## Background
We mould small plastic parts and assemble consumer electronics, and we want a ready-to-fly toy of our own: a ducted FPV camera quadcopter, with four rotors in ring ducts and a tilting camera in its nose. Its buyers are beginners who fly in living rooms and gardens and crash often. It sells as a cheap product, so cost weighs heavily in every choice.

## Goals
- Hover hands-off over a lit floor and send a live picture to a phone.
- Fly 0.19 h (about 11 minutes) on a charge, at 30 W in hover from a 3.7 V nominal supply.
- Give a total thrust of at least 1.5 times its weight until the supply falls to 3.5 V.
- Turn the camera in flight from level to straight down within 2 s.
- Shield the blades from the side, and offer holds for clip-on guards that we may sell later.
- Let the user change the battery without tools, and make it impossible to fit the wrong way round.

## Constraints
- Yearly volume: 100,000.
- Size: at most 250 mm wide, 210 mm long and 55 mm high.
- Take-off mass: at most 200 g.
- Landing: 10 N on each landing point at once, without damage.
- Collision: 10 N down on the rim of any duct, without breaking.
- A finger that pushes the camera's nose with 5 N past either end of its travel must not load the drive.
- Charging: from a common 5 V USB-C supply, within 2 hours.
- Use: dry air, 0 to 40 °C.
- Tooling: our moulds open in one straight line, without slides.

**Design reasoning**

Sizes are in mm. x runs across from the middle of the four rotors, y toward the tail, z up from the floor.

## Lifting 200 g on 30 W

1. **The load.** At the mass limit each rotor lifts 0.2 × 9.81 / 4 = 0.49 N. The parts come to 176 g, or 0.43 N a rotor. The flight takes 30 W × 0.19 h = 5.7 Wh. One 1,800 mAh lithium-polymer cell holds 6.7 Wh, so a flight uses 86% of it.

2. **Four-blade propellers, 76 mm across.** Hover takes about 4.4 mN m at 10,500 rpm, so the shafts take 4 × 0.0044 × 1,100 = 19 W. The windings and electronics bring hover to an estimated 31 W. A 65 mm propeller would need 76/65 = 1.17 times the shaft power for the same thrust, and put hover further past 30 W. The length limit would admit larger ducts, but they add plastic and put the rims further out.

3. **Direct brushless motors, 6,500 rpm/V.** These give 1.47 mN m/A. Hover at 200 g takes 5.0 mN m against 6 rated. At 14,000 rpm the thrust is (14/10.5)² = 1.8 times the weight, for 7.8 mN m and 5.5 A. A 3,500 rpm/V winding loses: thrust of 1.5 times the weight needs 12,900 rpm, which is 3.7 V of back-EMF, more than the 3.5 V that the supply may fall to.

## Rings that survive a beginner

4. **Ducts, struts and upper body are one ABS moulding.** Separate ducts would be cheaper to replace. But 10 N on an outer rim, 90 mm from the body, is 0.9 N m; over a joint 13 mm high that pulls 69 N on small screws in ABS. In one piece, the shoulders and webs carry it.

5. **The ring covers the blades.** It runs from z 17 to 30, and the propeller lies between z 22 and 29. The tip gap is about 2.4 mm at the trailing edge. The wall is 1.1 mm. Three lugs under each rim are there for guards.

6. **Each motor pod is also a foot.** Three arched struts drop from the duct to a 19 mm pod, so the landing load enters right under the motor. The inboard strut is wider, about 5 mm, because the motor's three-core lead lies in a channel under it. Pairs of ribs grip the lead. The channel opens downward, so no slide is needed.

## A body narrower than its contents would like

7. **The battery slides in from the tail.** The lips leave 36 mm between them at their nearest, and the pack is 27.6 wide. A belly hatch would be shorter to reach through, but the video board and the downward camera lie there. The pack is 108 long: cell in front, protection and charge boards behind, USB-C at the tail. Upside down, a rib on its lid meets the belly's tail; back to front, the latch's thumb ridge does.

8. **The servo lies behind the camera.** On the tilt axis, its 16.4 mm body would reach x 29.6, and the blade tips sweep in to x 26. So it sits 23.5 mm aft, and two equal 6 mm cranks and a link turn the camera one to one. Between level and straight down the arms swing 45° each side of upright, so the lever there never falls under 6 × cos 45° = 4.2 mm.

9. **A spring takes up the play.** It gives just under 0.9 mN m a radian and is wound 100° at level, so it pulls 1.5 to 2.9 mN m; the servo is rated at 10. Lugs on the camera meet pads on the belly within 1° of level and about 3° past straight down. At level the spring has taken up the link's play, so a later stop would let a finger turn the servo's gears first. For the same reason the camera's crank pin lies in a slot in the link, 0.7 mm longer than it is wide, and the servo runs on 8° past level. That draws the link 6 × (sin 53° − sin 45°) = 0.55 mm clear of the pin.

## Current and heat under a closed deck

10. **The flight board hangs under the deck**, clear of the battery, with the motor drivers on it. Full thrust draws 4 × 5.5 = 22 A. The cell gives 15 × 1.8 = 27 A and the blade connector 25 A. Sensed over the two protection switches, 4 milliohms together, the trip would come at 180 mV / 4 = 45 A and protect neither the cell nor the connector. It must come below 25 A and still pass full thrust, which is 22 + 1 = 23 A with the servo and boards. The switches' resistance drifts too much with heat for so narrow a gap, so a 2 milliohm shunt on the protection board sets the trip at 48 mV / 2 = 24 A. With 1% on the shunt and 1 mV on the detector, it stays within 0.24 + 0.5 = 0.74 A of that. Both limits are to be tested. Each motor plug carries 5.5 × 0.82 = 4.5 A rms a pole, against 5.

11. **The charger gives 1.5 A**, which is 1.2 h for 1,800 mAh plus the tapering end.

## Making

- At 100,000 a year all plastic pieces are injection moulded, with straight pulls.
- ABS: airframe, belly, top panel, buttons, camera housing, bezel, servo clamp, battery case.
- PA6: propellers, which have thin blades to fill, and the link. Acetal: cranks. TPE: foot pads. Acrylic: lens window. PC: lamp diffusers.
- The airframe is fed at its middle, where the top panel hides the mark. The furthest rim is 126 mm away, over 110 wall thicknesses, so it needs a fast, hot fill.
- Boards are FR4. The tilt spring is coiled from 301 stainless wire; the foams are die cut.
- Bought: motors, servo, both cameras, cell, thermistor, connectors, switches, screws.

## Assembly and service

1. Lay the buttons in place and screw the top panel on from inside; stick in the barometer's foam.
2. Screw on the motors, press their leads into the channels, and press in the foot pads.
3. Screw in the flight board and plug in the motors.
4. Fit the lower camera, diffusers and video board in the belly.
5. Build the camera with its crank and spring. Lay it and the servo in the belly, add the link, and screw down the clamp that keeps it.
6. Plug in the servo and video leads, which have slack for this, and close the shells with six screws.
7. Fit the propellers: clockwise at front left and rear right, dots to dots.
8. Weld the battery case and slide the pack in.

Propellers come off with two screws each. Six screws from below open the body.

## Check against the brief

- **Size:** met, 220 × 187 × 50 of 250 × 210 × 55.
- **Mass:** met, 176 g; to be confirmed on the scales.
- **Power and flight time:** power missed by estimate, both to be tested. The estimated 8.5 A in hover is 31 W at 3.7 V, just over the 30 W, and empties the cell in 1.8 / 8.5 = 0.21 h. Will the buyer accept 31 W, if the tested time suffices?
- **Thrust:** 1.8 times the weight down to about 3.65 V and 1.65 at 3.5 V by estimate, of which the shunt takes 23 × 0.002 = 0.05 V; to be tested.
- **Camera travel:** met, in 98 / 90 = 1.1 s of the 2 s, with the servo's run-on.
- **Finger on the camera:** not shown yet, and to be tested. The 0.2 mm of play in the camera's pivots can shift the crank pin by 0.2 + 0.2 × 4.2 / 7 = 0.32 mm before the lugs hold. Past level, the link stands 0.55 mm clear, less 0.04 for the gap at the lugs. The 0.19 mm left must also cover the give of lugs and pads, and 3° of servo error alone uses it up. Both have to be worked out; if they need more, slot and run-on must grow. Past straight down, the pin also moves 4.2 × 0.06 = 0.25 mm until the lugs meet, which makes 0.57 mm of the 0.3 + 0.7 = 1.0 mm that the link leaves free. Between the ends, 5 N on the nose is 78 mN m and reaches the servo's gears, which peak at 20. That stays open: unless the servo's maker vouches for the gears at this load, the servo's crank must be made to slip, which the model doesn't have yet.
- **Side shielding and guard holds:** met.
- **Battery change:** met, by one latch; the lid's rib is 1.7 mm high and the thumb ridge 3, against 0.6 of play in height at the mouth.
- **Charging:** about 1.5 h; to be tested.
- **Landing, 10 N a foot:** to be tested; the estimate is 2 mm of bending at 15 MPa.
- **Rim, 10 N:** to be tested. A front rim is the soft spot, at an estimated 11 mm and 27 MPa.
- **0 to 40 °C:** to be tested. In 40 °C air the flight board may end a flight at 84 °C, and its chips allow 85. One degree is too little for an estimate, so the board needs a heat spreader or vents in the deck; neither is drawn. At 0 °C the cell gives less, so flight time and thrust have to be worked out there too.
- **Hands-off hover and live picture:** to be tested.
- **Straight-pull moulds:** met.
- **Cost:** not costed; parts, moulds and assembly have to be priced before release.

Other trade-offs: the centre of mass lies about 3 mm aft, so the rear motors hover at 4.4 × (1 + 3/47.5) = 4.7 mN m. Either hand of propeller fits any motor, so a wrong swap is possible and would flip the craft at take-off; two raised dots therefore mark the hubs of the clockwise propellers and the shoulders beside their ducts, and the others are plain. The motors have no fuses; the firmware must cut one that stands still under power for 0.3 s. If the processor hangs, its watchdog opens the main switches. Both cuts are to be tested on a held rotor.

Next:

1. Before release: work out the camera stop and the flight at 0 °C, settle the servo's crank, cool the flight board and price the product. Then test the trip, the camera stop and both cuts of a stalled motor.
2. Meanwhile: ask the buyer about hover power.

design.py (build123d, millimetres) builds the pieces and their assembly, and ends with product, the parts list, where each made piece names the folder of its shop programs. Its other words: bodies: what moves as one, the first standing still; joins: how the copies of a body hold; joints: a tree, each at 0 in the pose drawn; after: joints that move first; holds_by: the pair that keeps a setting, or hand, or load; flexible: thin and springy; stops: copies that meet at the end of a range; loops: pins that close a linkage; springs: their two ends; cables: drawn only; order: each copy with the way it comes from, and how far; show: about six seconds of the product at work; comes_out: pulls right out; limbs: a latch, tab or flap that bends as part of its piece; yearly: how many are made in a year; spec: the ratings, loads, sizes and flows of such a product; drives: what moves each axis; tools: tool points with their payload; balances: it walks, flies, swims or balances. Part 1 of 2:

FILE: design.py
"""Ducted FPV camera quadcopter: four brushless rotors in ring ducts, a tilting nose camera, a slide-in battery."""
from functools import cache
from math import acos, cos, degrees, radians, sin, sqrt, tan

from build123d import *


WALL, RIB = 1.2, 1
DRAFT = 1
BOSS_DRAFT = 0.5
PLAY = 0.25

# Rotors and ducts
ROTOR_X, ROTOR_Y = 64, 47.5
CORNERS = [(-1, -1), (1, -1), (1, 1), (-1, 1)]  # front left, front right, rear right, rear left
LIP_R, LIP_Z, DUCT_Z = 46, 30, 17
DUCT_WALL, DUCT_DRAFT = 1.1, 2
FLARE_R, FLARE_ANGLE = 10, 64
FLARE_CENTRE = (LIP_R + (FLARE_R - DUCT_WALL) * cos(radians(FLARE_ANGLE)), LIP_Z - FLARE_R * sin(radians(FLARE_ANGLE)))
RIM_Z = LIP_Z - DUCT_WALL * sin(radians(FLARE_ANGLE))
LUG_ANGLES, LUG_W, LUG_H = (-35, -120, 62), 7, 2.6  # guard lugs, on the front right duct
STRUT_ANGLE, STRUT_W, LEAD_STRUT_W = 144, 3.6, 5  # the inboard strut of the front right duct carries the lead
STRUT_TOP = [(8.5, 9.4), (25, 17.5), (40.4, 21.4)]  # radius and height along the arch
STRUT_UNDER = [(8.5, 5.4), (25, 13.2), (40.4, DUCT_Z - 0.3)]
CHANNEL_W, CHANNEL_H, CORE_D = 2.3, 2.8, 1.1  # three cores of AWG 22 lie in it, one above two
PINCHES, PINCH_GAP = [(14, 9), (22, 13), (30, 16), (38, 18), (47, 20)], 2  # radius and height of rib pairs that grip the lead
LEAD_WEB_Z, LEAD_WEB_END = 20.6, 60  # webs under the shoulders
ROOT_WEBS, BRIDGES = (-60.2, -54, -36, 38, 56), (46, 63)  # y of those from duct to fuselage, x of those from duct to duct
POD_R, POD_TOP, POD_WAIST, POD_FOOT, POD_FOOT_R = 9.6, 11.5, 6, 0.8, 9
PAD_H = 3.6
SHOULDER_Z, SHOULDER_END, SHOULDER_FALL = 33.4, 65, (0.068, 0.1)  # ridge height, outer end, slopes outward and lengthwise

# Fuselage. A row: y, half width at the seam, then half width and height of the bevel's foot and of the flat.
SEAM_Z, NOSE_Y, TAIL_Y = 24, -68, 80
NOSE_LEAN, TAIL_LEAN, CHEEK_FLAT = 16, 5, 16.4
UPPER_ROWS = [
    (-72, 21.0, 20.9, 30.5, 16.2, 35.0),
    (-58, 21.2, 21.1, 34.5, 16.3, 40.6),
    (-44, 21.4, 21.3, 36.0, 16.5, 44.5),
    (-30, 21.6, 21.5, 35.5, 16.8, 46.4),
    (-16, 20.5, 20.4, 34.0, 17.0, 46.8),
    (-2, 19.6, 19.5, 34.0, 17.2, 46.8),
    (12, 19.6, 19.5, 34.5, 17.3, 46.8),
    (26, 19.7, 19.6, 35.0, 17.1, 46.7),
    (40, 19.6, 19.5, 34.5, 16.7, 46.2),
    (54, 19.3, 19.2, 33.5, 16.2, 45.2),
    (68, 18.7, 18.6, 32.5, 15.5, 43.7),
    (82, 17.8, 17.7, 31.5, 14.7, 41.8),
]
BELLY_Z = 12
BELLY_HEIGHTS = [15.6, 13.6, 12.2, 12, 12, 12, 12, 12, 12.4, 14.3, 16.2, 16.7]  # the shallow tail keeps the centre of mass forward
BELLY_BEVEL = (3.6, 4.2)
LOWER_ROWS = [(y, w, w - 0.2, z + BELLY_BEVEL[1], w - BELLY_BEVEL[0], z) for (y, w, *_), z in zip(UPPER_ROWS, BELLY_HEIGHTS)]
EDGE_R, CROWN, CROWN_R = 1.8, 0.6, 190
SLOT_HALF, SLOT_Y, SLOT_R, BROW_Z, BROW_SLOPE = 13.2, -43, 1.5, 41.4, 34  # camera slot, and the ramp above it

# Top panel and buttons
PANEL_W, PANEL_FRONT, PANEL_REAR, PANEL_R = 26.8, -32.5, 31.5, 3.5
PANEL_Z, PANEL_TOP, PANEL_BEVEL, PANEL_WALL = 45.9, 49.5, 1.4, 1
RIB_PITCH, RIB_W, RIB_H, RIB_FRONT, RIB_REAR = 3.4, 1.5, 0.5, -30.4, 22
BUTTON_AT, BUTTON_D, BUTTON_FLANGE, BUTTON_STEM, BUTTON_TRAVEL = [(-8, 26.2), (8, 26.2)], 4.4, 5.6, 2.4, 0.15
BUTTON_PLAY = 0.3  # between flange and panel, so that no switch is held down
PANEL_SCREWS, PANEL_CUP_Z = [(0, -25), (0, 24)], 43.5
GATE_PAD_D, GATE_PAD_Z = 6, 47.2

# Screws: diameter, pilot, clearance hole, boss, counterbore
SHELL_SCREW = dict(d=1.7, head=(3.2, 1.4), pilot=1.3, clear=2, boss=3.9, bore=3.6)
SMALL_SCREW = dict(d=1.4, head=(2.7, 1.15), pilot=1.1, clear=1.7, boss=3.2, bore=3.1)
MOTOR_SCREW = dict(d=1.6, head=(3.2, 1.3), pitch=0.35, clear=1.9)
SHELL_SCREWS = [(18.3, -45.5), (18.2, -24), (16.3, 52)]  # and mirrored
SHELL_SCREW_Z, SHELL_SCREW_L = 18, 10

# Motor (1503 outrunner) and propeller
BELL_D, BELL_Z, BELL_TOP, SHAFT_D = 18.4, 13.2, 22, 1.5
MOTOR_PCD, MOTOR_RELIEF, LEAD_R = 9, 4.5, 6.2
HUB_D, HUB_H, EAR_X, EAR_R, EAR_H = 10, 6.8, 5.2, 1.95, 1.4
HUB_BORE = SHAFT_D - 0.02  # a push fit
BLADES, BLADE_Z = 4, 3.3
TRAILING_EDGE = 0.5  # the aerofoil runs out to the least land that the mould fills
BLADE_ROWS = [  # radius, chord, angle, thickness
    (3.9, 5.0, 38, 1.4), (6.5, 6.4, 34, 1.4), (10, 10.2, 29, 1.3), (14, 14.0, 25, 1.3), (18.5, 15.6, 23, 1.3),
    (23.5, 15.2, 21, 1.2), (29, 13.4, 20, 1.2), (34, 11.4, 19, 1.1), (36.6, 10.0, 18, 1.0), (37.8, 7.0, 18, 0.8),
]
FOIL_STATIONS = (0, 0.03, 0.12, 0.3, 0.6, 1)  # along the chord, from the nose
BLADE_CAMBER = 0.03
PROP_PHASES = [-7, 7, 33, 4]
EAR_ANGLE = 180 / BLADES
MARK_D, MARK_H, DUCT_MARKS = 2, 0.3, [(29, 13), (32, 10)]  # raised dots on the clockwise propellers, and on the shoulders beside their ducts
MOTOR_BASE_D, MOTOR_BASE_H, MOTOR_TUBE_D, MOTOR_TUBE_TOP = 13, 2, 5.2, 20
STATOR_D, STATOR_H, STATOR_Z, STATOR_TEETH, AIR_GAP, BELL_ROOF = 15, 3, 17.2, 9, 0.2, 1.6
BEARING_D, BEARING_W = 4, 2  # 681XZZ

# Nose camera, about its tilt axis; the lens looks along -y
TILT_Y, TILT_Z, TILT_RANGE = -56.5, 27, 90
CAM_W, CAM_H, CAM_FRONT, CAM_BACK, CAM_FRONT_R, CAM_BACK_R, CAM_BEVEL = 23.6, 21.6, 9.5, 7.4, 7, 3, 0.8
BARREL_D, BARREL_L, BARREL_NOSE_D, BARREL_CONE, BROW_TAB_W = 17.8, 15.5, 14.8, 2, 6.4
BEZEL_D, BEZEL_H, WINDOW_D, WINDOW_FLANGE, WINDOW_FLANGE_T, LENS_D = 13.2, 2, 9.8, 11.2, 1, 9
BEZEL_GAP = 0.3  # under the bezel's foot, so that it bears on the window's flange alone
WINDOW_T, WINDOW_SAG, ACRYLIC_INDEX = 1.2, 0.6, 1.49
GROOVES, GROOVE_PITCH, GROOVE_W, GROOVE_DEPTH, GROOVE_FRONT, GROOVE_FOOT = 8, 2.6, 1.1, 0.4, 2, 7
TRUNNION_D, TRUNNION_BORE, TRUNNION_PLAY, COLLAR_D, SADDLE_W = 4.2, 2.2, 0.2, 5.6, 7
STOP_W, STOP_GAP, STOP_R, STOP_LUG, LEVEL_GAP = 1.6, 0.4, (9.5, 8.3), 1.2, 0.09  # end stops, at level and 3 degrees past straight down
CAM_SCREWS, SENSOR_Y, SENSOR_T = [(8.6, 4.6), (-8.6, -4.6)], -1.6, 1  # x and z; back of the sensor board

# Tilt drive: servo, two cranks, a link and a spring in the right cheek
SERVO_Y, SERVO_X, SERVO_W, SERVO_H = -33, (-3.6, 12.8), 8.2, 16.2
SERVO_TOP = TILT_Z + SERVO_W / 2
CRANK_X, CRANK_R, CRANK_ANGLE, CRANK_HUB, CRANK_T, CRANK_PIN = 14.75, 6, 45, 1.55, 1.2, 1.6
DRUM_D, DRUM_L, PEG_D, PEG_L = 4.6, 2.2, 1.4, 1  # on the crank, for the spring
SEAT_D, SEAT_FLAT, CRUSH = 3, 1, 0.1
LINK_L, LINK_T, LINK_PLAY, LINK_END_PLAY = SERVO_Y - TILT_Y, 1.35, 0.15, 0.1
LINK_SLOT = 0.7  # lets the servo run on 8 degrees past level, and the camera reach its stop past straight down
# The spring (0.9 mN m a radian) turns the camera toward level with 1.5 to 2.9 mN m, ten times what its weight does,
# so that trunnions, pins and the servo's gears bear on the same side, and the camera on its stops at level
SPRING_WIRE, SPRING_R, SPRING_PITCH, SPRING_TURNS, SPRING_PRELOAD, SPRING_LEGS = 0.3, 2.8, 0.33, 5, 100, (7.5, 5.8)
PEG_OFFSET = SPRING_R + (SPRING_WIRE + PEG_D) / 2
SPRING_WIND = 360 * SPRING_TURNS + 90 - CRANK_ANGLE - degrees(acos(PEG_OFFSET / CRANK_R))
SPRING_X = CRANK_X + CRANK_HUB + CRANK_T + DRUM_L - 0.3  # of its fixed leg, which points down
CLAMP_X, CLAMP_W, CLAMP_Z, CLAMP_REACH, CLAMP_SADDLE = 11, 5, 22, 6.8, (2.8, CRANK_X - 0.1)
SERVO_PAD, SERVO_PAD_X = (7, 2.5), 5.2  # foam, squeezed by a third: it lifts the servo against the clamp
CLAMP_SCREWS = [(CLAMP_X, SERVO_Y + side * CLAMP_REACH) for side in (-1, 1)]

# Battery
PACK_W, PACK_H, PACK_FRONT, PACK_REAR, PACK_Z, PACK_WALL, PACK_PLAY = 27.6, 15.4, -22, 86, 19.4, 1.1, 0.3
PACK_SEAM, PACK_TOP = PACK_Z + PACK_H / 2, PACK_Z + PACK_H
KEY_W, KEY_H = 0.9, 1.7  # a rib on the lid: upside down, it meets the belly's tail before the pack enters
JACK_W, JACK_H, JACK_L, BLADE_PITCH, BLADE_SIZE = 11, 5.4, 4.4, 6, (0.8, 4, 3.5)
BLADE_FLOAT, BLADE_LEAD_IN = 0.4, 0.6  # of the socket's slots: above and below a blade, and at their mouths
CELL_W, CELL_H, CELL_L, CELL_PLAY = 25, 12, 53, 0.6  # play at each end
CELL_FRONT = PACK_FRONT + JACK_L + 0.1 + PACK_WALL + CELL_PLAY
CELL_REAR, CELL_TOP = CELL_FRONT + CELL_L, PACK_Z + PACK_WALL + CELL_H
PROBE_SIZE, PROBE_AT = (3.6, 8, 0.5), (-8.2, CELL_REAR - 8)  # film thermistor on the cell
LATCH_W, LATCH_T, LATCH_ROOT, LATCH_BARB, LATCH_END, LATCH_H, THUMB_H, LATCH_TURN = 11, 1.8, 62, 78, 84, 1.1, 3, 5
POWER_PLUG_L, PLUG_FLANGE, PLUG_PLAY, POCKET_TOP = 4, (13.4, 1.4), 0.05, 31
POWER_PLUG_Y = PACK_FRONT - PACK_PLAY - POWER_PLUG_L / 2
USB_W, USB_H = 9.4, 3.7  # USB-C receptacle, with play
CHARGE_LAMP, LAMP_NOTCH = (8.2, 83.2), 1.6
RAIL_X, GUIDE_ROWS, TUNNEL_Z, GUARD_Z, GUARD_Y = 12.4, (5, 8, 10), 22, PACK_TOP + 1, (6, 17)
HOLD_DOWN_Z, HOLD_DOWN_D, HOLD_DOWNS = PACK_TOP + 0.1, 2.2, [(-11.5, -19.4), (11.5, -19.4)]  # pins through the flight board, over the pack's nose
SLIT_X, SLIT_W = -10.4, 2.4  # in the bulkhead, for the video board's leads

# Boards: width, front and rear edge, underside, thickness
FLIGHT = dict(w=32, front=-39.5, rear=35, z=38.2, t=1, screws=[(x, y) for x in (-12.8, 12.8) for y in (-31.8, 31.8)])
VIDEO = dict(w=23.4, front=-14, rear=23, z=15.5, t=0.8, screws=[(9.3, -11.2), (-9.3, 20.2)])
CHARGE = dict(w=24, front=64.6, rear=84.7, z=24.65, t=0.8, screws=[(-9, 80.5), (9, 80.5)])
PROTECTION = {**CHARGE, "front": 46, "rear": 63.8, "screws": [(-9, 61), (9, 61)]}
PACK_SCREWS = PROTECTION["screws"] + CHARGE["screws"]
JUMPER_X, JUMPER_Y = (2.7, 5.3, -5.9), (61.3, 66.9)  # plus, minus and thermistor; on the protection board and on the charge board
BOARD_R, POWER_PIN_D, POWER_PIN_HOLE, HOLD_DOWN_HOLE = 1.5, 1.6, 1.8, HOLD_DOWN_D + 0.4
AERIAL_AT, MODULE_AT = (-8.5, -37.5), (0, 5.2)
TAB_X, TAB_Y = 8.6, PROTECTION["front"] + 3.2  # pads of the cell's tabs
PROBE_PADS = [(-10.2, 56.4), (-10.2, 54.4)]  # the thermistor's leads
SIGNAL_PLUG = dict(pitch=1.2, length=4.5, high=1.55, wires=0.7)  # Molex Pico-EZmate 78171
MOTOR_PLUG = dict(pitch=1.7, length=5, high=1.8, wires=1.3)  # Hirose DF65
MOTOR_SOCKETS = [(sx * 9.2, sy * 10, 90 * sx) for sx, sy in CORNERS]  # x, y, turn; the lead leaves toward -y at 0
FLIGHT_SOCKETS = [(-6.8, -30, -90), (-0.6, -36, -90)]  # servo, link to the video board
VIDEO_SOCKETS = [(0.2, -10.6, 0), (-7.6, -10.6, 0)]  # flight board link, nose camera
SWITCH_SIZE, PLUNGER_D, SWITCH_H = (4.2, 3.2, 1.9), 2.2, 2.5  # C&K PTS810
BARO_AT, FOAM_SIZE, FOAM_R = (-9.5, 0), (5, 3), 1  # the foam is squeezed by a third over the sensor
LAMPS, DIFFUSER_D, BELLY_PAD_Z = [(-8.3, 4), (8.3, 4)], 4.4, BELLY_Z + 1.35
FLOW_Y, FLOW_SIZE, FLOW_LENS_D = 32, (8, 4), 5
VENTS, VENT_SIZE = [(x, y) for x in (-3, 0, 3) for y in (-4, 11)], (10, 1.5)


def polar(r, angle, z=0):
    return Vector(r * cos(radians(angle)), r * sin(radians(angle)), z)


def both_sides(points):
    return [(side * x, y) for x, y in points for side in (1, -1)]


def post(at, d, z0, z1, draft=BOSS_DRAFT):
    """A round boss or core pin from z0 to z1: d across at its tip z1, thicker toward its root."""
    root = d / 2 + abs(z1 - z0) * tan(radians(draft))
    plane = Plane((*at, z0), z_dir=(0, 0, z1 - z0))
    return Solid.make_cone(root, d / 2, abs(z1 - z0), plane) if draft else Solid.make_cylinder(d / 2, abs(z1 - z0), plane)


def rib(x0, x1, y0, y1, z0, z1, draft=BOSS_DRAFT):
    """A rib or rectangular core from z0 to z1, of the given plan at its tip z1."""
    grow = abs(z1 - z0) * tan(radians(draft))
    with BuildPart() as bar:
        for z, more in ((z0, 2 * grow), (z1, 0)):
            with BuildSketch(Plane.XY.offset(z)), Locations(((x0 + x1) / 2, (y0 + y1) / 2)):
                Rectangle(abs(x1 - x0) + more, abs(y1 - y0) + more)
        loft(ruled=True)
    return bar.part


def hull_section(row, wall):
    """Half of the fuselage's cross section, above or below the seam, set in by wall. The deck is crowned."""
    y, seam, foot, foot_z, flat, flat_z = row
    way = 1 if flat_z > SEAM_Z else -1
    crown = CROWN * (way > 0)
    line = [Vector(seam, SEAM_Z), Vector(foot, foot_z), Vector(flat, flat_z - crown / 2), Vector(0, flat_z + crown * 7 / 6)]
    inward = [Vector(-(b - a).Y, (b - a).X).normalized() * way for a, b in zip(line, line[1:])]
    knees = [p + (m + n) * (wall / (1 + m.dot(n))) for p, m, n in zip(line[1:], inward, inward[1:])]
    right = [Vector(seam - wall, SEAM_Z - way * (1 + wall) / 2), *knees]
    ridge, edges = [line[-1] - Vector(0, wall)] * (way > 0), [EDGE_R - wall] * 2
    with BuildSketch(Plane.XZ.offset(-y)) as section:
        with BuildLine():
            outline = FilletPolyline(*right, *ridge, *[Vector(-p.X, p.Y) for p in right[::-1]], radius=edges + [CROWN_R] * len(ridge) + edges)
            Line(outline @ 1, outline @ 0)
        make_face()
    return section.sketch


def camera_slot(way, wall=0):
    """The gap between the cheeks; above the seam it runs out into the ramp of the brow."""
    half, back, reach, lean = SLOT_HALF + wall, SLOT_Y + wall, 26, tan(radians(DRAFT))
    with BuildPart() as slot:
        with BuildSketch(Plane.XZ.offset(-NOSE_Y + 5)):
            Polygon(*[(side * (half + lean * h), SEAM_Z + way * h) for side, h in ((1, -1), (1, reach), (-1, reach), (-1, -1))][::way], align=None)
        extrude(amount=-50)
        brow = BROW_Z - SEAM_Z - wall * tan(radians(45 - BROW_SLOPE / 2))
        knee = back + lean * brow
        run = (reach - brow) / tan(radians(BROW_SLOPE)) if way > 0 else lean * (reach - brow)
        with BuildSketch(Plane.YZ):
            side = [(NOSE_Y - 6, -2), (back - 2 * lean, -2), (knee, brow), (knee + run, reach), (knee + run, reach + 1), (NOSE_Y - 6, reach + 1)]
            Polygon(*[(y, SEAM_Z + way * h) for y, h in side][::way], align=None)
        extrude(amount=20, both=True, mode=Mode.INTERSECT)
        fillet([e for e in slot.edges() if abs(e.center().X) > 1 and e.bounding_box().min.Y > back - 1 and e.bounding_box().size.Z > 1], SLOT_R + wall)
    return slot.part


@cache
def hull(way, wall=0):
    """The upper (1) or lower (-1) half of the fuselage; with wall, the room inside it."""
    nose, tail = tan(radians(NOSE_LEAN)), tan(radians(TAIL_LEAN))
    knee_h, knee_r = (11.4 if way > 0 else 7.4), (4 if way > 0 else 3)
    with BuildPart() as body:
        loft([hull_section(row, wall) for row in (UPPER_ROWS if way > 0 else LOWER_ROWS)])
        with BuildSketch(Plane.YZ):  # nose and tail, seen from the side
            knee = Vector(NOSE_Y + nose * knee_h + 0.6, knee_h + 2)
            side = [(NOSE_Y - 4 * nose, -4), (TAIL_Y + 4 * tail, -4), (TAIL_Y - 30 * tail, 30), (knee.X + 30 - knee.Y, 30), (knee.X, knee.Y)]
            shape = Polygon(*[(y, SEAM_Z + way * h) for y, h in side][::way], align=None)
            fillet(shape.vertices().sort_by_distance((knee.X, SEAM_Z + way * knee.Y))[0], knee_r)
            if wall:
                offset(amount=-wall)
        extrude(amount=30, both=True, mode=Mode.INTERSECT)
        for side in (1, -1):  # the bevel runs on down the cheeks
            normal = Vector(side, -1, way * nose).normalized()
            split(bisect_by=Plane(Vector(side * CHEEK_FLAT, NOSE_Y, SEAM_Z) - normal * wall, z_dir=normal), keep=Keep.BOTTOM)
        split(bisect_by=Plane((0, 0, SEAM_Z - way * wall / 2), z_dir=(0, 0, way)))
        add(camera_slot(way, wall), mode=Mode.SUBTRACT)
    return body.part


def flare(depth, angle):
    """Radius and height of a point of the duct's flare, depth under its inner face."""
    return FLARE_CENTRE[0] - (FLARE_R - depth) * cos(radians(angle)), FLARE_CENTRE[1] + (FLARE_R - depth) * sin(radians(angle))


def duct_bore(depth, low, run_on):
    """All that lies inside the duct's face at that depth, from low to run_on past the lip."""
    throat, lip = flare(depth, DUCT_DRAFT), flare(depth, FLARE_ANGLE)
    foot = (throat[0] - (throat[1] - low) * tan(radians(DUCT_DRAFT)), low)
    end = (lip[0] + run_on * sin(radians(FLARE_ANGLE)), lip[1] + run_on * cos(radians(FLARE_ANGLE))) if run_on else flare(0, FLARE_ANGLE)
    with BuildPart() as bore:
        with BuildSketch(Plane.XZ):
            with BuildLine():
                Polyline(throat, foot, (0, low), (0, end[1]), end, lip)
                ThreePointArc(lip, flare(depth, FLARE_ANGLE / 2), throat)
            make_face()
        revolve(axis=Axis.Z)
    return bore.part


def arch(top, under, rise=0):
    """A strut seen from the side, between two arcs."""
    top = [(r, z + rise) for r, z in top]
    with BuildPart() as blank:
        with BuildSketch(Plane.XZ):
            with BuildLine():
                ThreePointArc(*top)
                ThreePointArc(*under)
                Line(top[0], under[0])
                Line(top[-1], under[-1])
            make_face()
        extrude(amount=LEAD_STRUT_W, both=True)
    return blank.part


def pod_body(wall=0):
    taper = (POD_TOP - POD_WAIST) * tan(radians(2))
    if wall:
        return post((0, 0), 2 * (POD_FOOT_R - wall - 0.1), 0, POD_TOP - wall)
    with BuildPart() as pod:
        with BuildSketch(Plane.XZ):
            Polygon((0, POD_FOOT), (POD_FOOT_R, POD_FOOT), (POD_R, POD_WAIST), (POD_R - taper, POD_TOP), (0, POD_TOP), align=None)
        revolve(axis=Axis.Z)
    return pod.part


@cache
def motor_mount():
    """Pod and three arched struts, the one with the lead's channel along +x."""
    with BuildPart() as mount:
        for k, width in enumerate((LEAD_STRUT_W, STRUT_W, STRUT_W)):
            bar = rib(5, LIP_R, -width / 2 + 0.3, width / 2 - 0.3, POD_FOOT, BELL_TOP, draft=2)
            add((arch(STRUT_TOP, STRUT_UNDER) & bar).rotate(Axis.Z, 120 * k))
        add(pod_body())
        add(pod_body(WALL), mode=Mode.SUBTRACT)
        with BuildSketch(Plane.XY.offset(POD_TOP)):
            Circle(MOTOR_RELIEF / 2)
            with PolarLocations(MOTOR_PCD / 2, 3, start_angle=60):
                Circle(MOTOR_SCREW["clear"] / 2)
            with Locations((LEAD_R - 0.5, 0)):  # passes the motor's plug
                RectangleRounded(2.4, 6.2, 0.6)
        extrude(amount=-2 * WALL, mode=Mode.SUBTRACT)
    return mount.part


@cache
def lead_slot():
    """The plan of the lead's channel, with the ribs that grip the lead"""
    with BuildPart() as slot:
        add(rib(6, LEAD_WEB_END + 1, 0.1 - CHANNEL_W / 2, CHANNEL_W / 2 - 0.1, -2, SHOULDER_Z))
        add([post((r, side * (PINCH_GAP + 1) / 2), 1, SHOULDER_Z + 1, z - 4) for r, z in PINCHES for side in (1, -1)], mode=Mode.SUBTRACT)
    return slot.part


@cache
def lead_channel():
    """The groove under the inboard strut, out through the pod and the duct wall"""
    roof = [(7, STRUT_UNDER[0][1] - 1), STRUT_UNDER[1], (42, DUCT_Z - 0.2)]
    return arch(roof, [(7, 0), (25, -1), (42, 0)], CHANNEL_H) & lead_slot()


def lead_webs(sy):
    """Two webs carry the right-hand strut and its lead on from the duct, under the shoulder and in through the belly's notch"""
    start, half = STRUT_UNDER[-1][0] - 1, CHANNEL_W / 2 + RIB
    wall_x = UPPER_ROWS[4 if sy < 0 else 6][1] - WALL + 0.4
    with BuildPart() as webs:
        with BuildSketch(Plane.XZ):
            Polygon((start, DUCT_Z), (start + 5, DUCT_Z), (start + 11, LEAD_WEB_Z), (LEAD_WEB_END, LEAD_WEB_Z), (LEAD_WEB_END, SHOULDER_Z), (start, SHOULDER_Z), align=None)
        extrude(amount=LEAD_STRUT_W, both=True)
        add(rib(start - 1, LEAD_WEB_END + 1, -half, half, SHOULDER_Z + 1, DUCT_Z - 1), mode=Mode.INTERSECT)
        add(lead_slot(), mode=Mode.SUBTRACT)
    return [(motor_place(1, sy) * web).split(Plane.YZ.offset(wall_x)) for web in webs.solids()]


def shoulder(drop, low=SEAM_Z):
    """What lies under the ridge that runs from the fuselage out between two ducts."""
    with BuildPart() as ridge:
        for x in (17, SHOULDER_END + drop):
            top, reach = SHOULDER_Z - drop - (x - 17) * SHOULDER_FALL[0], 33 + drop
            eaves = top - reach * SHOULDER_FALL[1]
            with BuildSketch(Plane.YZ.offset(x)):
                Polygon((-reach, low - drop), (reach, low - drop), (reach, eaves), (0, top), (-reach, eaves), align=None)
        loft(ruled=True)
    return ridge.part


def duct_place(sx, sy):
    return Pos(sx * ROTOR_X, sy * ROTOR_Y)


def duct_angle(angle, sx, sy):
    """An angle on the front right duct, mirrored to the duct at corner sx, sy."""
    return -sy * (angle if sx > 0 else 180 - angle)


def motor_place(sx, sy):
    return duct_place(sx, sy) * Rot(0, 0, duct_angle(STRUT_ANGLE, sx, sy))


@cache
def guard_lug():
    with BuildPart() as lug:
        with BuildSketch(Plane.XZ):
            Polygon((LIP_R - 1.15, RIM_Z - LUG_H), (LIP_R - 0.15, RIM_Z - LUG_H), (LIP_R - 0.08, RIM_Z + 0.05), (LIP_R - 1.25, RIM_Z + 0.05), align=None)
        revolve(axis=Axis.Z)
        add(rib(LIP_R - 3, LIP_R + 1, -LUG_W / 2 + 0.5, LUG_W / 2 - 0.5, LIP_Z, RIM_Z - LUG_H - 0.5, draft=10), mode=Mode.INTERSECT)
    return lug.part


def beside_cheeks():
    """The front lips stop short of the cheeks' bevels."""
    half = UPPER_ROWS[1][1] + 0.2
    return rib(-half, half, NOSE_Y - 2, NOSE_Y + 7.2, SEAM_Z - 1, LIP_Z + 1, 0)


@cache
def duct_pair():
    """The two right-hand ducts with their shoulder, struts and pods."""
    corners = [(1, -1), (1, 1)]
    with BuildPart() as ribs:  # under the shoulder
        add([web for _, sy in corners for web in lead_webs(sy)])
        add([rib(x - RIB / 2, x + RIB / 2, -12, 12, SHOULDER_Z, DUCT_Z) for x in BRIDGES])
        add(shoulder(WALL / 2, DUCT_Z - 1), mode=Mode.INTERSECT)
    with BuildPart() as web:
        add(shoulder(0))
        add(shoulder(WALL) - [duct_place(*c) * duct_bore(DUCT_WALL, DUCT_Z, 14) for c in corners], mode=Mode.SUBTRACT)
        add(ribs.solids())
    with BuildPart() as pair:
        add([duct_place(*c) * duct_bore(DUCT_WALL, DUCT_Z, 0) for c in corners])
        add(web.part)
        add([rib(18.8, 27, y - RIB / 2, y + RIB / 2, LIP_Z - 0.3, SEAM_Z) for y in ROOT_WEBS])
        add([duct_place(*c) * duct_bore(0, DUCT_Z - 1, 12) for c in corners], mode=Mode.SUBTRACT)
        add([duct_place(*c) * Rot(0, 0, duct_angle(a, *c)) * guard_lug() for c in corners for a in LUG_ANGLES])
        add([motor_place(*c) * motor_mount() for c in corners])
        add([motor_place(*c) * lead_channel() for c in corners], mode=Mode.SUBTRACT)
        add(beside_cheeks(), mode=Mode.SUBTRACT)
    return pair.part


def panel_outline(z, inset):
    with BuildSketch(Plane.XY.offset(z)) as outline, Locations((0, (PANEL_FRONT + PANEL_REAR) / 2)):
        RectangleRounded(PANEL_W - 2 * inset, PANEL_REAR - PANEL_FRONT - 2 * inset, PANEL_R - inset)
    return outline.sketch


def wall_boss(at, d, z0, z1, toward):
    """A screw boss, d across at its tip z1, that runs out into the wall in the direction toward."""
    with BuildPart() as boss:
        for z, size in ((z0, d + 2 * abs(z1 - z0) * tan(radians(BOSS_DRAFT))), (z1, d)):
            with BuildSketch(Plane.XY.offset(z)), Locations(Vector(at) + polar(3, toward)):
                SlotOverall(size + 6, size, rotation=toward)
        loft(ruled=True)
    return boss.part


def outward(at):
    return 0 if at[0] > 0 else 180


def pin_x(d, x0, x1, y=0, z=0):
    return Solid.make_cylinder(d / 2, abs(x1 - x0), Plane((min(x0, x1), y, z), z_dir=(1, 0, 0)))


def pin_y(at, d, y0, y1, draft=BOSS_DRAFT):
    """As post, but along y; at is x and z."""
    return post((at[0], -at[1]), d, y0, y1, draft).rotate(Axis.X, -90)


def trunnion_seat():
    return pin_x(TRUNNION_D + TRUNNION_PLAY, -SLOT_HALF - WALL - 0.5, SLOT_HALF + WALL + 0.5, TILT_Y, TILT_Z)


def saddle_notch():
    return rib(-SLOT_HALF - WALL - 0.5, SLOT_HALF + WALL + 0.5, TILT_Y - SADDLE_W / 2, TILT_Y + SADDLE_W / 2, SEAM_Z - 1, TILT_Z, DRAFT)


def battery_mouth(way):
    """The notch in the tail wall of the upper (1) or lower (-1) shell"""
    half = PACK_W / 2 + PACK_PLAY - 0.1
    return rib(-half, half, TAIL_Y - 4, TAIL_Y + 3, SEAM_Z - way, PACK_SEAM + way * (PACK_H / 2 + PACK_PLAY), DRAFT)


def keyway():
    """The notch over the battery's mouth that passes the lid's rib"""
    half = KEY_W / 2 + 2 * PACK_PLAY
    return rib(-half, half, TAIL_Y - 3.9, TAIL_Y + 2.9, PACK_SEAM, PACK_TOP + KEY_H + PACK_PLAY, 3)


def lead_notches():
    """Where the webs of the four motor leads pass the belly's wall."""
    half = CHANNEL_W / 2 + RIB + PLAY
    notch = rib(LEAD_WEB_END - 11, LEAD_WEB_END + 1, -half, half, SEAM_Z + 1, LEAD_WEB_Z - PLAY, DRAFT)
    return [(motor_place(sx, sy) * notch).split(Plane((sx * 17, 0, 0), z_dir=(sx, 0, 0))) for sx, sy in CORNERS]


def roof_rib(x):
    """Guides the battery from above, with a lead-in at the tail"""
    with BuildPart() as guide:
        add(rib(x - RIB / 2, x + RIB / 2, FLIGHT["rear"] + 1.5, TAIL_Y - 4.5, PANEL_TOP, HOLD_DOWN_Z))
        chamfer(guide.edges().filter_by(Axis.X).group_by(Axis.Z)[0].sort_by(Axis.Y)[-1], 1.5)
    return guide.part


@cache
def make_airframe():
    """Upper shell, shoulders, ducts, struts and pods in one moulding."""
    roof, board_top, pad = PANEL_TOP, FLIGHT["z"] + FLIGHT["t"], PANEL_Z - WALL
    with BuildPart() as fittings:
        extrude(panel_outline(pad, -1.2), amount=3)
        add([wall_boss(at, SHELL_SCREW["boss"], roof, SEAM_Z - 1, outward(at)) for at in both_sides(SHELL_SCREWS)])
        add([post(at, SMALL_SCREW["boss"], roof, board_top) for at in FLIGHT["screws"]])
        add([post(at, SMALL_SCREW["boss"] + 2.4, roof, PANEL_CUP_Z) for at in PANEL_SCREWS])
        add([roof_rib(x) for x in (-8, 8)])
        add([post(at, HOLD_DOWN_D, roof, HOLD_DOWN_Z + 0.7) + post(at, HOLD_DOWN_D - 1.4, HOLD_DOWN_Z + 0.7, HOLD_DOWN_Z, 45) for at in HOLD_DOWNS])
        add(post(BARO_AT, FOAM_SIZE[0] + 2.2, roof, board_top + FOAM_SIZE[1]))  # presses the foam on the barometer
    with BuildPart() as openings:  # the top panel's seat, notches and screw holes
        extrude(panel_outline(PANEL_Z, -0.1), amount=3)
        add([post(at, SMALL_SCREW["boss"] + 0.2, roof, PANEL_CUP_Z + WALL) for at in PANEL_SCREWS])
        add([post(at, SMALL_SCREW["clear"], roof, PANEL_CUP_Z - 1, 0) for at in PANEL_SCREWS])
        add(post(BARO_AT, FOAM_SIZE[0] + 2.2 - 2 * WALL, roof, board_top + FOAM_SIZE[1] + WALL))
        add([post(at, BUTTON_STEM + PLAY, roof, pad - 1, 0) for at in BUTTON_AT])
        add([pilot(at, SHELL_SCREW, SEAM_Z, SEAM_Z + 6) for at in both_sides(SHELL_SCREWS)])
        add([pilot(at, SMALL_SCREW, board_top, board_top + 5) for at in FLIGHT["screws"]])
        add([saddle_notch(), trunnion_seat(), battery_mouth(1), keyway()])
    with BuildPart() as frame:
        add([hull(1), duct_pair(), duct_pair().mirror(Plane.YZ)])
        add(hull(1, WALL) - fittings.solids(), mode=Mode.SUBTRACT)
        add(openings.solids(), mode=Mode.SUBTRACT)
        add(post((0, 0), GATE_PAD_D, PANEL_Z, GATE_PAD_Z, 10))  # pad for the sprue, under the panel
        for x, y in DUCT_MARKS:  # at front left and rear right
            top = SHOULDER_Z - (x - 17) * SHOULDER_FALL[0] - y * SHOULDER_FALL[1]
            add([post((side * x, side * y), MARK_D, top - 0.6, top + MARK_H, 10) for side in (1, -1)])
    return frame.part


def pilot(at, screw, z0, z1):
    """The pilot hole of a thread-forming screw, with its lead-in at z0."""
    way = 1 if z1 > z0 else -1
    return post(at, screw["pilot"], z0, z1, 0) + post(at, screw["pilot"], z0 - way * 0.05, z0 + way * 0.25, 45)


def plug_pocket(floor):
    """The bulkhead that stops the battery, and in it the pocket whose slots take the push and pull on the plug's flanges."""
    flange, thick, front = PLUG_FLANGE[0] / 2 + PLUG_PLAY, PLUG_FLANGE[1] + 2 * PLUG_PLAY, POWER_PLUG_Y - POWER_PLUG_L / 2 - PLUG_PLAY
    stop, side = PACK_FRONT - 0.08, PACK_W / 2 + PACK_PLAY + RIB
    ease = (PACK_SEAM - JACK_H / 2 - floor) * tan(radians(BOSS_DRAFT))  # the slots' draft, from the plug's foot down
    with BuildPart() as pocket:
        add([rib(-flange - 1.1, flange + 1.1, front - 1.1, stop, floor, POCKET_TOP), rib(-side, side, stop - RIB, stop, floor, POCKET_TOP)])
        add(rib(ease - flange, flange - ease, front + ease, front + thick - ease, POCKET_TOP + 1, floor), mode=Mode.SUBTRACT)
        add(rib(-JACK_W / 2 - 0.1, JACK_W / 2 + 0.1, front + 0.5, stop + 1, POCKET_TOP + 1, floor), mode=Mode.SUBTRACT)
        add(rib(-flange + 0.1, flange - 0.1, front + thick + 1.3, stop + 1, POCKET_TOP + 1, floor), mode=Mode.SUBTRACT)
        add(rib(SLIT_X - SLIT_W / 2, SLIT_X + SLIT_W / 2, stop - 2, stop + 1, POCKET_TOP + 1, floor), mode=Mode.SUBTRACT)
    return pocket.solids()


def stop_pads():
    """Under the trunnions, on the cheeks' inner faces: the camera's lugs meet them at both ends of its travel."""
    front = TILT_Y - STOP_GAP - STOP_W + 0.1
    return [rib(side * (CAM_W / 2 + 0.4), side * (SLOT_HALF + WALL / 2), front, TILT_Y - LEVEL_GAP, SEAM_Z, TILT_Z - STOP_R[0]) for side in (1, -1)]


@cache
def make_belly_shell():
    floor, rail_top, servo_foot = BELLY_Z - 2, PACK_Z - 0.05, SERVO_TOP - SERVO_H
    side_x, servo_front, servo_rear = PACK_W / 2 + PACK_PLAY, SERVO_Y - SERVO_W / 2 - 0.1, SERVO_Y + SERVO_W / 2 + 0.1
    guard_x = side_x + (GUARD_Z - TUNNEL_Z) * tan(radians(BOSS_DRAFT))
    pocket, saddle, spring_y = FLOW_SIZE[0] / 2 + 0.1, SADDLE_W / 2 - 0.15, TILT_Y + SPRING_R + SPRING_WIRE / 2 + 0.02
    plug_front = POWER_PLUG_Y - POWER_PLUG_L / 2
    guides = [(side, *UPPER_ROWS[k][:2]) for k in GUIDE_ROWS for side in (1, -1)]
    with BuildPart() as fittings:
        for at in both_sides(SHELL_SCREWS):
            add(wall_boss(at, SHELL_SCREW["bore"] + 1.8, floor, SHELL_SCREW_Z + WALL - 0.1, outward(at)))
            add(wall_boss(at, SHELL_SCREW["boss"], SHELL_SCREW_Z, SEAM_Z + 1, outward(at)))
        # the battery's tunnel: rails and walls without a break from the mouth to the bulkhead, tied to the shell
        add([rib(x - RIB / 2, x + RIB / 2, PACK_FRONT - 0.5, TAIL_Y - 4.5, floor, rail_top) for x in (RAIL_X, -RAIL_X)])
        add([rib(side * side_x, side * (side_x + RIB), PACK_FRONT - 0.5, TAIL_Y, floor, TUNNEL_Z) for side in (1, -1)])
        add([rib(side * (side_x + 0.4), side * 25, y - 0.55, y + 0.55, floor, SEAM_Z + 1) for side, y, _ in guides])
        add([rib(side * (side_x + 0.4), side * SHELL_SCREWS[1][0], PACK_FRONT - 1.6, PACK_FRONT - 0.4, floor, SHELL_SCREW_Z) for side in (1, -1)])
        # servo cradle, with the ribs that brace the plug's pocket, and the seat of the spring's leg
        for x in (SERVO_X[0] + 2.5, CLAMP_X):
            cradle = rib(x - RIB / 2, x + RIB / 2, SLOT_Y, plug_front - 0.5 if x < 0 else PACK_FRONT - 0.5, floor, CLAMP_Z - 2)
            add(cradle - rib(x - 2, x + 2, servo_front, servo_rear, SEAM_Z, servo_foot - 0.2))
        add(rib(-PLUG_FLANGE[0] / 2 - RIB, -PLUG_FLANGE[0] / 2, SLOT_Y, plug_front - 0.5, floor, servo_foot + 2))
        add([rib(x, x + RIB, SERVO_Y - 2, SERVO_Y + 2, floor, servo_foot + 2) for x in (SERVO_X[0] - RIB - 0.1, SERVO_X[1] + 0.1)])
        add([wall_boss(CLAMP_SCREWS[0], SMALL_SCREW["boss"], floor, CLAMP_Z, -90), post(CLAMP_SCREWS[1], SMALL_SCREW["boss"], floor, CLAMP_Z)])
        add(rib(SPRING_X - 2, 25, spring_y, spring_y + RIB, floor, TILT_Z - SPRING_LEGS[0] + 1.5))
        # video board, diffusers and lower camera
        add([post((side * x, y), SMALL_SCREW["boss"] if side > 0 else 1.6, floor, VIDEO["z"]) for x, y in VIDEO["screws"] for side in (1, -1)])
        add([post(at, DIFFUSER_D + 2.4, floor, BELLY_PAD_Z) for at in LAMPS])
        wall = rib(-pocket - 1.1, pocket + 1.1, FLOW_Y - pocket - 1.1, FLOW_Y + pocket + 1.1, floor, BELLY_PAD_Z + 2.2)
        add(wall - rib(-pocket, pocket, FLOW_Y - pocket, FLOW_Y + pocket, SEAM_Z, BELLY_PAD_Z))
    with BuildPart() as uprights:  # guards that keep the motor leads from the battery, tabs that locate the upper shell, saddles that close the trunnion seats
        add(plug_pocket(BELLY_Z + WALL / 2))
        add([rib(sx * guard_x, sx * (guard_x + RIB), *[sy * y for y in GUARD_Y], BELLY_Z + WALL / 2, GUARD_Z) for sx, sy in CORNERS])
        add([rib(side * (side_x + 0.55), side * (half - WALL - 0.2), y - 0.5, y + 0.5, SEAM_Z, SEAM_Z + 1.6, DRAFT) for side, y, half in guides])
        add([rib(side * (SLOT_HALF + 0.1), side * (SLOT_HALF + WALL - 0.1), TILT_Y - saddle, TILT_Y + saddle, SEAM_Z, TILT_Z - 0.1, DRAFT) for side in (1, -1)])
        add(stop_pads())
        add(trunnion_seat(), mode=Mode.SUBTRACT)
    with BuildPart() as openings:
        add([post(at, SHELL_SCREW["bore"], floor, SHELL_SCREW_Z) for at in both_sides(SHELL_SCREWS)])
        add([post(at, SHELL_SCREW["clear"], SHELL_SCREW_Z - 1, SEAM_Z + 1) for at in both_sides(SHELL_SCREWS)])
        add([pilot(at, SMALL_SCREW, CLAMP_Z, CLAMP_Z - 5) for at in CLAMP_SCREWS])
        add([pilot(at, SMALL_SCREW, VIDEO["z"], floor) for at in VIDEO["screws"]])
        add([post(at, DIFFUSER_D + 0.15, floor, VIDEO["z"], 0) for at in LAMPS] + [post((0, FLOW_Y), FLOW_LENS_D + 0.5, floor, VIDEO["z"], 0)])
        with BuildSketch(Plane.XY.offset(floor)), Locations(*VENTS):
            SlotOverall(*VENT_SIZE, rotation=90)
        extrude(amount=4)
        add([*lead_notches(), battery_mouth(-1)])
    with BuildPart() as belly:
        add(hull(-1))
        add(hull(-1, WALL) - fittings.solids(), mode=Mode.SUBTRACT)
        add(uprights.solids())
        add(openings.solids(), mode=Mode.SUBTRACT)
    return belly.part


def make_top_panel():
    roof = PANEL_TOP - PANEL_WALL
    with BuildPart() as panel:
        loft([panel_outline(PANEL_Z, 0), panel_outline(PANEL_TOP - PANEL_BEVEL, 0.1), panel_outline(PANEL_TOP, PANEL_BEVEL)], ruled=True)
        loft([panel_outline(PANEL_Z, PANEL_WALL), panel_outline(roof - 0.8, PANEL_WALL + 0.1), panel_outline(roof, PANEL_WALL + 0.85)], ruled=True, mode=Mode.SUBTRACT)
        with BuildSketch(Plane.XY.offset(PANEL_TOP)):
            with Locations(*both_sides([(k * RIB_PITCH, (RIB_FRONT + RIB_REAR) / 2) for k in (1, 2, 3)])):
                SlotOverall(RIB_REAR - RIB_FRONT, RIB_W, rotation=90)
        extrude(amount=RIB_H, taper=20)
        add([post(at, BUTTON_D + PLAY, PANEL_TOP + 1, roof - 0.1, 0) for at in BUTTON_AT], mode=Mode.SUBTRACT)
        add([post(at, SMALL_SCREW["boss"], roof, PANEL_CUP_Z + WALL) for at in PANEL_SCREWS])
        add([pilot(at, SMALL_SCREW, PANEL_CUP_Z + WALL, roof - 0.1) for at in PANEL_SCREWS], mode=Mode.SUBTRACT)
    return panel.part


def blade_plane(row):
    """The plane of a blade's section: x across the blade toward its leading edge, y up."""
    return Plane((row[0], 0, BLADE_Z), x_dir=(0, 1, 0), z_dir=(1, 0, 0))


def foil_point(row, hand, along, side=0):
    """On a section's back (side 1), face (-1) or camber line, at that share of the chord from the nose; NACA four-digit thickness."""
    _, chord, angle, thick = row
    lift = 4 * BLADE_CAMBER * chord * (along * (1 - along) - 1 / 8)
    if side:
        half = 5 * (0.2969 * sqrt(along) - 0.126 * along - 0.3516 * along ** 2 + 0.2843 * along ** 3 - 0.1036 * along ** 4)
        lift += side * (half * (thick - 0.3 * TRAILING_EDGE) + along * TRAILING_EDGE / 2) / cos(radians(angle))
    ahead = (0.5 - along) * chord
    return hand * ahead * cos(radians(angle)), ahead * sin(radians(angle)) + lift


def blade(hand):
    with BuildPart() as foil:
        for row in BLADE_ROWS:
            back, face = ([foil_point(row, hand, along, side) for along in FOIL_STATIONS] for side in (1, -1))
            with BuildSketch(blade_plane(row)):
                with BuildLine():
                    Spline(*back[::-1], *face[1:])
                    Line(face[-1], back[-1])
                make_face()
        loft()
    return foil.part


def propeller(hand):
    """hand 1 turns anticlockwise seen from above. The screw ears lie midway between blades."""
    ears = [polar(EAR_X, EAR_ANGLE + 180 * k) for k in (0, 1)]
    with BuildPart() as prop:
        add(post((0, 0), HUB_D - 0.2, 0, HUB_H, DRAFT))
        chamfer(prop.edges().sort_by(Axis.Z)[-1], 0.3)
        with PolarLocations(0, BLADES):
            add(blade(hand))
        add([post((e.X, e.Y), 2 * EAR_R, HUB_H + 1, EAR_H, DRAFT) for e in ears], mode=Mode.SUBTRACT)
        add([post((e.X, e.Y), 2 * EAR_R - 0.2, 0, EAR_H, DRAFT) for e in ears])
        add([post((e.X, e.Y), MOTOR_SCREW["clear"], 0, EAR_H, 0) for e in ears], mode=Mode.SUBTRACT)
        add([post((0, 0), HUB_BORE, 0, HUB_H, 0), post((0, 0), HUB_BORE, -0.05, 0.3, 45)], mode=Mode.SUBTRACT)
        add([post(tuple(polar(2.85, EAR_ANGLE + 90 + 180 * k))[:2], 2, 0, HUB_H - WALL) for k in (0, 1)], mode=Mode.SUBTRACT)  # coring
    return prop.part


@cache
def make_propeller_ccw():
    return propeller(1)


@cache
def make_propeller_cw():
    with BuildPart() as prop:
        add(make_propeller_ccw().mirror(Plane.XZ))
        add([post(tuple(polar(2.85, EAR_ANGLE + 180 * k))[:2], MARK_D, HUB_H - 0.3, HUB_H + MARK_H, 10) for k in (0, 1)])
    return prop.part


def make_button():
    """Stands on the switch's plunger at z = 0."""
    foot = FLIGHT["z"] + FLIGHT["t"] + SWITCH_H
    under, top = PANEL_TOP - PANEL_WALL - BUTTON_PLAY - foot, PANEL_TOP + RIB_H - foot
    with BuildPart() as button:
        add(post((0, 0), BUTTON_FLANGE, under - 1, under, DRAFT))
        add(post((0, 0), BUTTON_D - 0.05, under, top, DRAFT))
        fillet(button.edges().sort_by(Axis.Z)[-1], 0.3)
        add(post((0, 0), BUTTON_STEM - 0.1, under - 1, 0))
        add(post((0, 0), BUTTON_D - 2.2, top + 0.1, top - 0.2, 45), mode=Mode.SUBTRACT)
    return button.part


def make_foot_pad():
    """A soft cup that plugs the pod, 0.2 over its bore and 0.5 at its ring"""
    plug = 2 * (POD_FOOT_R - WALL) + 0.1
    with BuildPart() as pad:
        add(post((0, 0), 2 * POD_FOOT_R - 0.6, POD_FOOT, 0, 10))
        add(post((0, 0), plug, POD_FOOT, PAD_H, DRAFT))
        chamfer(pad.edges().sort_by(Axis.Z)[-1], 0.4)
        with BuildSketch(Plane.XZ), Locations((plug / 2 - 0.42, (POD_FOOT + PAD_H) / 2)):
            Circle(0.6)
        revolve(axis=Axis.Z)
        add(post((0, 0), plug - 2.8, PAD_H + 1, 1.4, 2), mode=Mode.SUBTRACT)
    return pad.part


def make_motor_base():
    with BuildPart() as base:
        add(post((0, 0), MOTOR_BASE_D, POD_TOP, POD_TOP + MOTOR_BASE_H, 0))
        add(post((0, 0), MOTOR_TUBE_D, POD_TOP, MOTOR_TUBE_TOP, 0))
        with BuildSketch(Plane.XY.offset(POD_TOP)):
            with PolarLocations(MOTOR_PCD / 2, 3, start_angle=60):
                Circle(MOTOR_SCREW["d"] / 2)
            with Locations((LEAD_R, 0)):
                SlotOverall(4.4, 2.4)
        extrude(amount=MOTOR_BASE_H, mode=Mode.SUBTRACT)
        add(post((0, 0), BEARING_D - 0.8, POD_TOP, MOTOR_TUBE_TOP, 0), mode=Mode.SUBTRACT)
        add([post((0, 0), BEARING_D, z, z + BEARING_W, 0) for z in (POD_TOP, MOTOR_TUBE_TOP - BEARING_W)], mode=Mode.SUBTRACT)
    return base.part


def make_motor_stator():
    """Nine wound teeth"""
    with BuildPart() as stator:
        with BuildSketch(Plane.XY.offset(STATOR_Z)):
            Circle(STATOR_D / 2)
            Circle(STATOR_D / 2 - 0.6, mode=Mode.SUBTRACT)
            with PolarLocations(STATOR_D / 2, STATOR_TEETH, start_angle=180 / STATOR_TEETH):
                Rectangle(2, 1, mode=Mode.SUBTRACT)
            with PolarLocations(STATOR_D / 2 - 2.4, STATOR_TEETH):
                Rectangle(4.2, 1.2)
            Circle(MOTOR_TUBE_D / 2 + 0.7)
            Circle(MOTOR_TUBE_D / 2, mode=Mode.SUBTRACT)
        extrude(amount=STATOR_H / 2, both=True)
        with BuildSketch(*[Plane(polar(4, a, STATOR_Z), x_dir=polar(1, a + 90), z_dir=polar(1, a)) for a in range(0, 360, 360 // STATOR_TEETH)]):
            SlotOverall(STATOR_H + 2.4, 2.7, rotation=90)
        extrude(amount=2.7)
    return stator.part


def make_motor_bearing():
    with BuildPart() as bearing:
        add(post((0, 0), BEARING_D, 0, BEARING_W, 0))
        Hole(SHAFT_D / 2 + 0.01)
    return bearing.part


def make_motor_bell():
    """Bell with its magnet ring, shaft and clip; the propeller's two screw holes lie on the x axis."""
    with BuildPart() as bell:
        add(post((0, 0), BELL_D, BELL_Z, BELL_TOP, 0))
        chamfer(bell.edges().sort_by(Axis.Z)[-1], 0.4)
        add(post((0, 0), STATOR_D + 2 * AIR_GAP, BELL_Z, BELL_TOP - BELL_ROOF, 0), mode=Mode.SUBTRACT)
        with BuildSketch(Plane.XY.offset(BELL_TOP)):
            Circle(STATOR_D / 2)
            Circle(3.6, mode=Mode.SUBTRACT)
            Rectangle(BELL_D, 3.8, mode=Mode.SUBTRACT)
            Rectangle(1.8, BELL_D, mode=Mode.SUBTRACT)
            with Locations((EAR_X, 0), (-EAR_X, 0)):
                Circle(MOTOR_SCREW["d"] / 2)
        extrude(amount=-BELL_ROOF, mode=Mode.SUBTRACT)
        add(post((0, 0), SHAFT_D, POD_TOP - 1, BELL_TOP + HUB_H - 0.2, 0))
        add([post((0, 0), 2.4, z0, z1, 0) for z0, z1 in ((POD_TOP - 0.5, POD_TOP - 0.05), (MOTOR_TUBE_TOP + 0.05, BELL_TOP))])
    return bell.part

def camera_body(way, wall=0):
    """The front (-1) or back (1) of the camera's housing; with wall, the room inside it."""
    depth, corner = (CAM_BACK, CAM_BACK_R) if way > 0 else (CAM_FRONT, CAM_FRONT_R)
    with BuildPart() as body:
        with BuildSketch(Plane.XZ):
            Rectangle(CAM_W - 2 * wall, CAM_H - 2 * wall)
        extrude(amount=-way * (depth - wall), taper=DRAFT)
        fillet(body.edges().filter_by(Axis.X).group_by(Axis.Y)[-(way > 0)], corner - wall)
        if not wall:
            chamfer([e for e in body.edges() if abs(e.center().X) > CAM_W / 2 - 1 and abs(e.center().Y) > 0.1], CAM_BEVEL)
    return body.part


def half_space(way):
    return Solid.make_box(60, 30, 60, Plane((-30, min(0, way * 30), -30)))


def trunnion_collars():
    return [pin_x(COLLAR_D, side * (CAM_W / 2 - 0.5), side * (SLOT_HALF - PLAY)) for side in (1, -1)]


def stop_lugs(way):
    """On the housing's sides: those of the back (1) meet the belly's pads at level, those of the front (-1) past straight down"""
    low, high, reach = (2.5 - STOP_R[0], -STOP_R[0], STOP_LUG) if way > 0 else (STOP_W + 2 * STOP_GAP, STOP_W + 2 * STOP_GAP + STOP_LUG, -STOP_R[1])
    draft = abs(reach) * tan(radians(BOSS_DRAFT))
    return [rib(side * (CAM_W / 2 - 0.8), side * (SLOT_HALF - PLAY - 0.02 - draft), -low, -high, 0, reach).rotate(Axis.X, -90) for side in (1, -1)]


def hollow_trunnion():
    return pin_x(TRUNNION_D, -CAM_W / 2, -CRANK_X)


def trunnion_bore():
    return pin_x(TRUNNION_BORE, WALL + 1 - CAM_W / 2, -CRANK_X - 1)


def trunnion_notch():
    return pin_x(TRUNNION_D + 0.05, CAM_W / 2 - 2, CRANK_X)


def flatted_seat(x0, x1):
    """The shaft end that carries a crank, its flat upward."""
    with BuildPart() as seat:
        add(pin_x(SEAT_D, x0, x1))
        chamfer(seat.edges().sort_by(Axis.X)[-1], 0.3)
        split(bisect_by=Plane.XY.offset(SEAT_FLAT), keep=Keep.BOTTOM)
    return seat.part


@cache
def make_camera_front():
    seat, sensor_face = BEZEL_H - BARREL_L, SENSOR_Y - SENSOR_T
    with BuildPart() as room:
        add(camera_body(-1, WALL))
        add(pin_y((0, 0), BARREL_D - 2 * WALL - 0.4, -1, seat + WALL))
        for at in CAM_SCREWS:
            boss = wall_boss((at[0], -at[1]), SMALL_SCREW["boss"], -CAM_FRONT, sensor_face, outward(at))
            add(boss.rotate(Axis.X, -90), mode=Mode.SUBTRACT)
    with BuildPart() as front:
        add(camera_body(-1))
        with BuildSketch():
            Polygon((0, -1), (0, -BARREL_L), (BARREL_NOSE_D / 2, -BARREL_L), (BARREL_D / 2 - 0.1, BARREL_CONE - BARREL_L), (BARREL_D / 2 + 0.1, -1), align=None)
        revolve(axis=Axis.Y)
        add(rib(-BROW_TAB_W / 2, BROW_TAB_W / 2, -BARREL_NOSE_D / 2 - 0.4, -BEZEL_D / 2 + 1.5, seat + 0.5, 0.2 - BARREL_L, 6).rotate(Axis.X, -90))
        add(room.part, mode=Mode.SUBTRACT)
        add([pin_y((0, 0), BEZEL_D + 0.1, -BARREL_L - 1, seat), pin_y((0, 0), LENS_D + 0.2, seat - 1, seat + 2, 0)], mode=Mode.SUBTRACT)
        # trunnions, stop lugs and pilot holes
        add(stop_lugs(-1))
        add([part & half_space(-1) for part in (*trunnion_collars(), hollow_trunnion())])
        add([pin_x(TRUNNION_D, CAM_W / 2 - WALL + 0.2, CRANK_X), flatted_seat(CRANK_X, CRANK_X + CRANK_HUB + CRANK_T)])
        add(trunnion_bore(), mode=Mode.SUBTRACT)
        add([pilot((x, -z), SMALL_SCREW, sensor_face, sensor_face - 4.8).rotate(Axis.X, -90) for x, z in CAM_SCREWS], mode=Mode.SUBTRACT)
    return front.part


@cache
def make_camera_back():
    wall = WALL + 0.1
    with BuildPart() as room:
        add(camera_body(1, wall))
        add([wall_boss((x, -z), SMALL_SCREW["bore"] + 1.8, CAM_BACK, -1, outward((x, z))).rotate(Axis.X, -90) for x, z in CAM_SCREWS], mode=Mode.SUBTRACT)
    with BuildPart() as grooves:
        with BuildSketch(Plane.XY.offset(GROOVE_FOOT)), GridLocations(GROOVE_PITCH, 0, GROOVES, 1), Locations((0, GROOVE_FRONT + CAM_BACK / 2)):
            SlotOverall(CAM_BACK, GROOVE_W, rotation=90)
        extrude(amount=CAM_H / 2)
        add(camera_body(1, GROOVE_DEPTH), mode=Mode.SUBTRACT)
    with BuildPart() as back:
        add(camera_body(1))
        add(room.part, mode=Mode.SUBTRACT)
        add(grooves.solids(), mode=Mode.SUBTRACT)
        add(stop_lugs(1))
        add([part & half_space(1) for part in (trunnion_collars()[1], hollow_trunnion())])
        add([trunnion_bore(), trunnion_notch()], mode=Mode.SUBTRACT)
        add([pin_y(at, SMALL_SCREW["boss"] + 0.4, 0, SENSOR_Y) for at in CAM_SCREWS])
        add([pin_y(at, SMALL_SCREW["bore"], CAM_BACK + 1, WALL) for at in CAM_SCREWS], mode=Mode.SUBTRACT)
        add([pin_y(at, SMALL_SCREW["clear"], CAM_BACK, SENSOR_Y - 1, 0) for at in CAM_SCREWS], mode=Mode.SUBTRACT)
    return back.part


def make_lens_bezel():
    """z = 0 on the floor of the barrel's recess."""
    with BuildPart() as bezel:
        with BuildSketch(Plane.XZ):
            flange, rim, top = WINDOW_FLANGE / 2 + 0.1, WINDOW_D / 2 + 0.1, BEZEL_H + 0.3
            Polygon((flange, BEZEL_GAP), (BEZEL_D / 2, BEZEL_GAP), (BEZEL_D / 2 - 0.05, top - 0.3), (BEZEL_D / 2 - 0.35, top), (rim + 0.4, top), (rim, top - 0.5), (rim, WINDOW_FLANGE_T), (flange - 0.02, WINDOW_FLANGE_T), align=None)
        revolve(axis=Axis.Z)
    return bezel.part


def make_lens_window():
    """A dome whose hollow back cancels the power of its front."""
    r, hollow, top = WINDOW_D / 2 - 0.02, WINDOW_D / 2 - 1, BEZEL_H + 0.2
    back_r = (r ** 2 + WINDOW_SAG ** 2) / (2 * WINDOW_SAG) - WINDOW_T * (1 - 1 / ACRYLIC_INDEX)
    crown, rim = (0, top - WINDOW_T), (hollow, top - WINDOW_T - back_r + sqrt(back_r ** 2 - hollow ** 2))
    with BuildPart() as window:
        with BuildSketch(Plane.XZ):
            with BuildLine():
                Polyline(rim, (hollow + 0.1, 0), (WINDOW_FLANGE / 2, 0), (WINDOW_FLANGE / 2 - 0.02, WINDOW_FLANGE_T), (r + 0.02, WINDOW_FLANGE_T), (r, top - WINDOW_SAG))
                TangentArc((0, top), (r, top - WINDOW_SAG), tangent=(1, 0))
                Line((0, top), crown)
                TangentArc(crown, rim, tangent=(1, 0))
            make_face()
        revolve(axis=Axis.Z)
    return window.part


def make_camera_sensor():
    """Sensor board and lens holder of the nose camera module"""
    with BuildPart() as sensor:
        with BuildSketch(Plane.XZ.offset(-SENSOR_Y)):
            RectangleRounded(CAM_W - 2 * WALL - 0.4, 14, 1)
            with Locations(*CAM_SCREWS):
                Circle(SMALL_SCREW["clear"] / 2, mode=Mode.SUBTRACT)
        extrude(amount=SENSOR_T)
        with BuildSketch(Plane.XZ.offset(SENSOR_T - SENSOR_Y)):
            RectangleRounded(10, 10, 1)
        extrude(amount=3.5)
        with Locations((-1, SENSOR_Y + 1.2, 0)):
            Box(4, 2.4, 6)
    return sensor.part
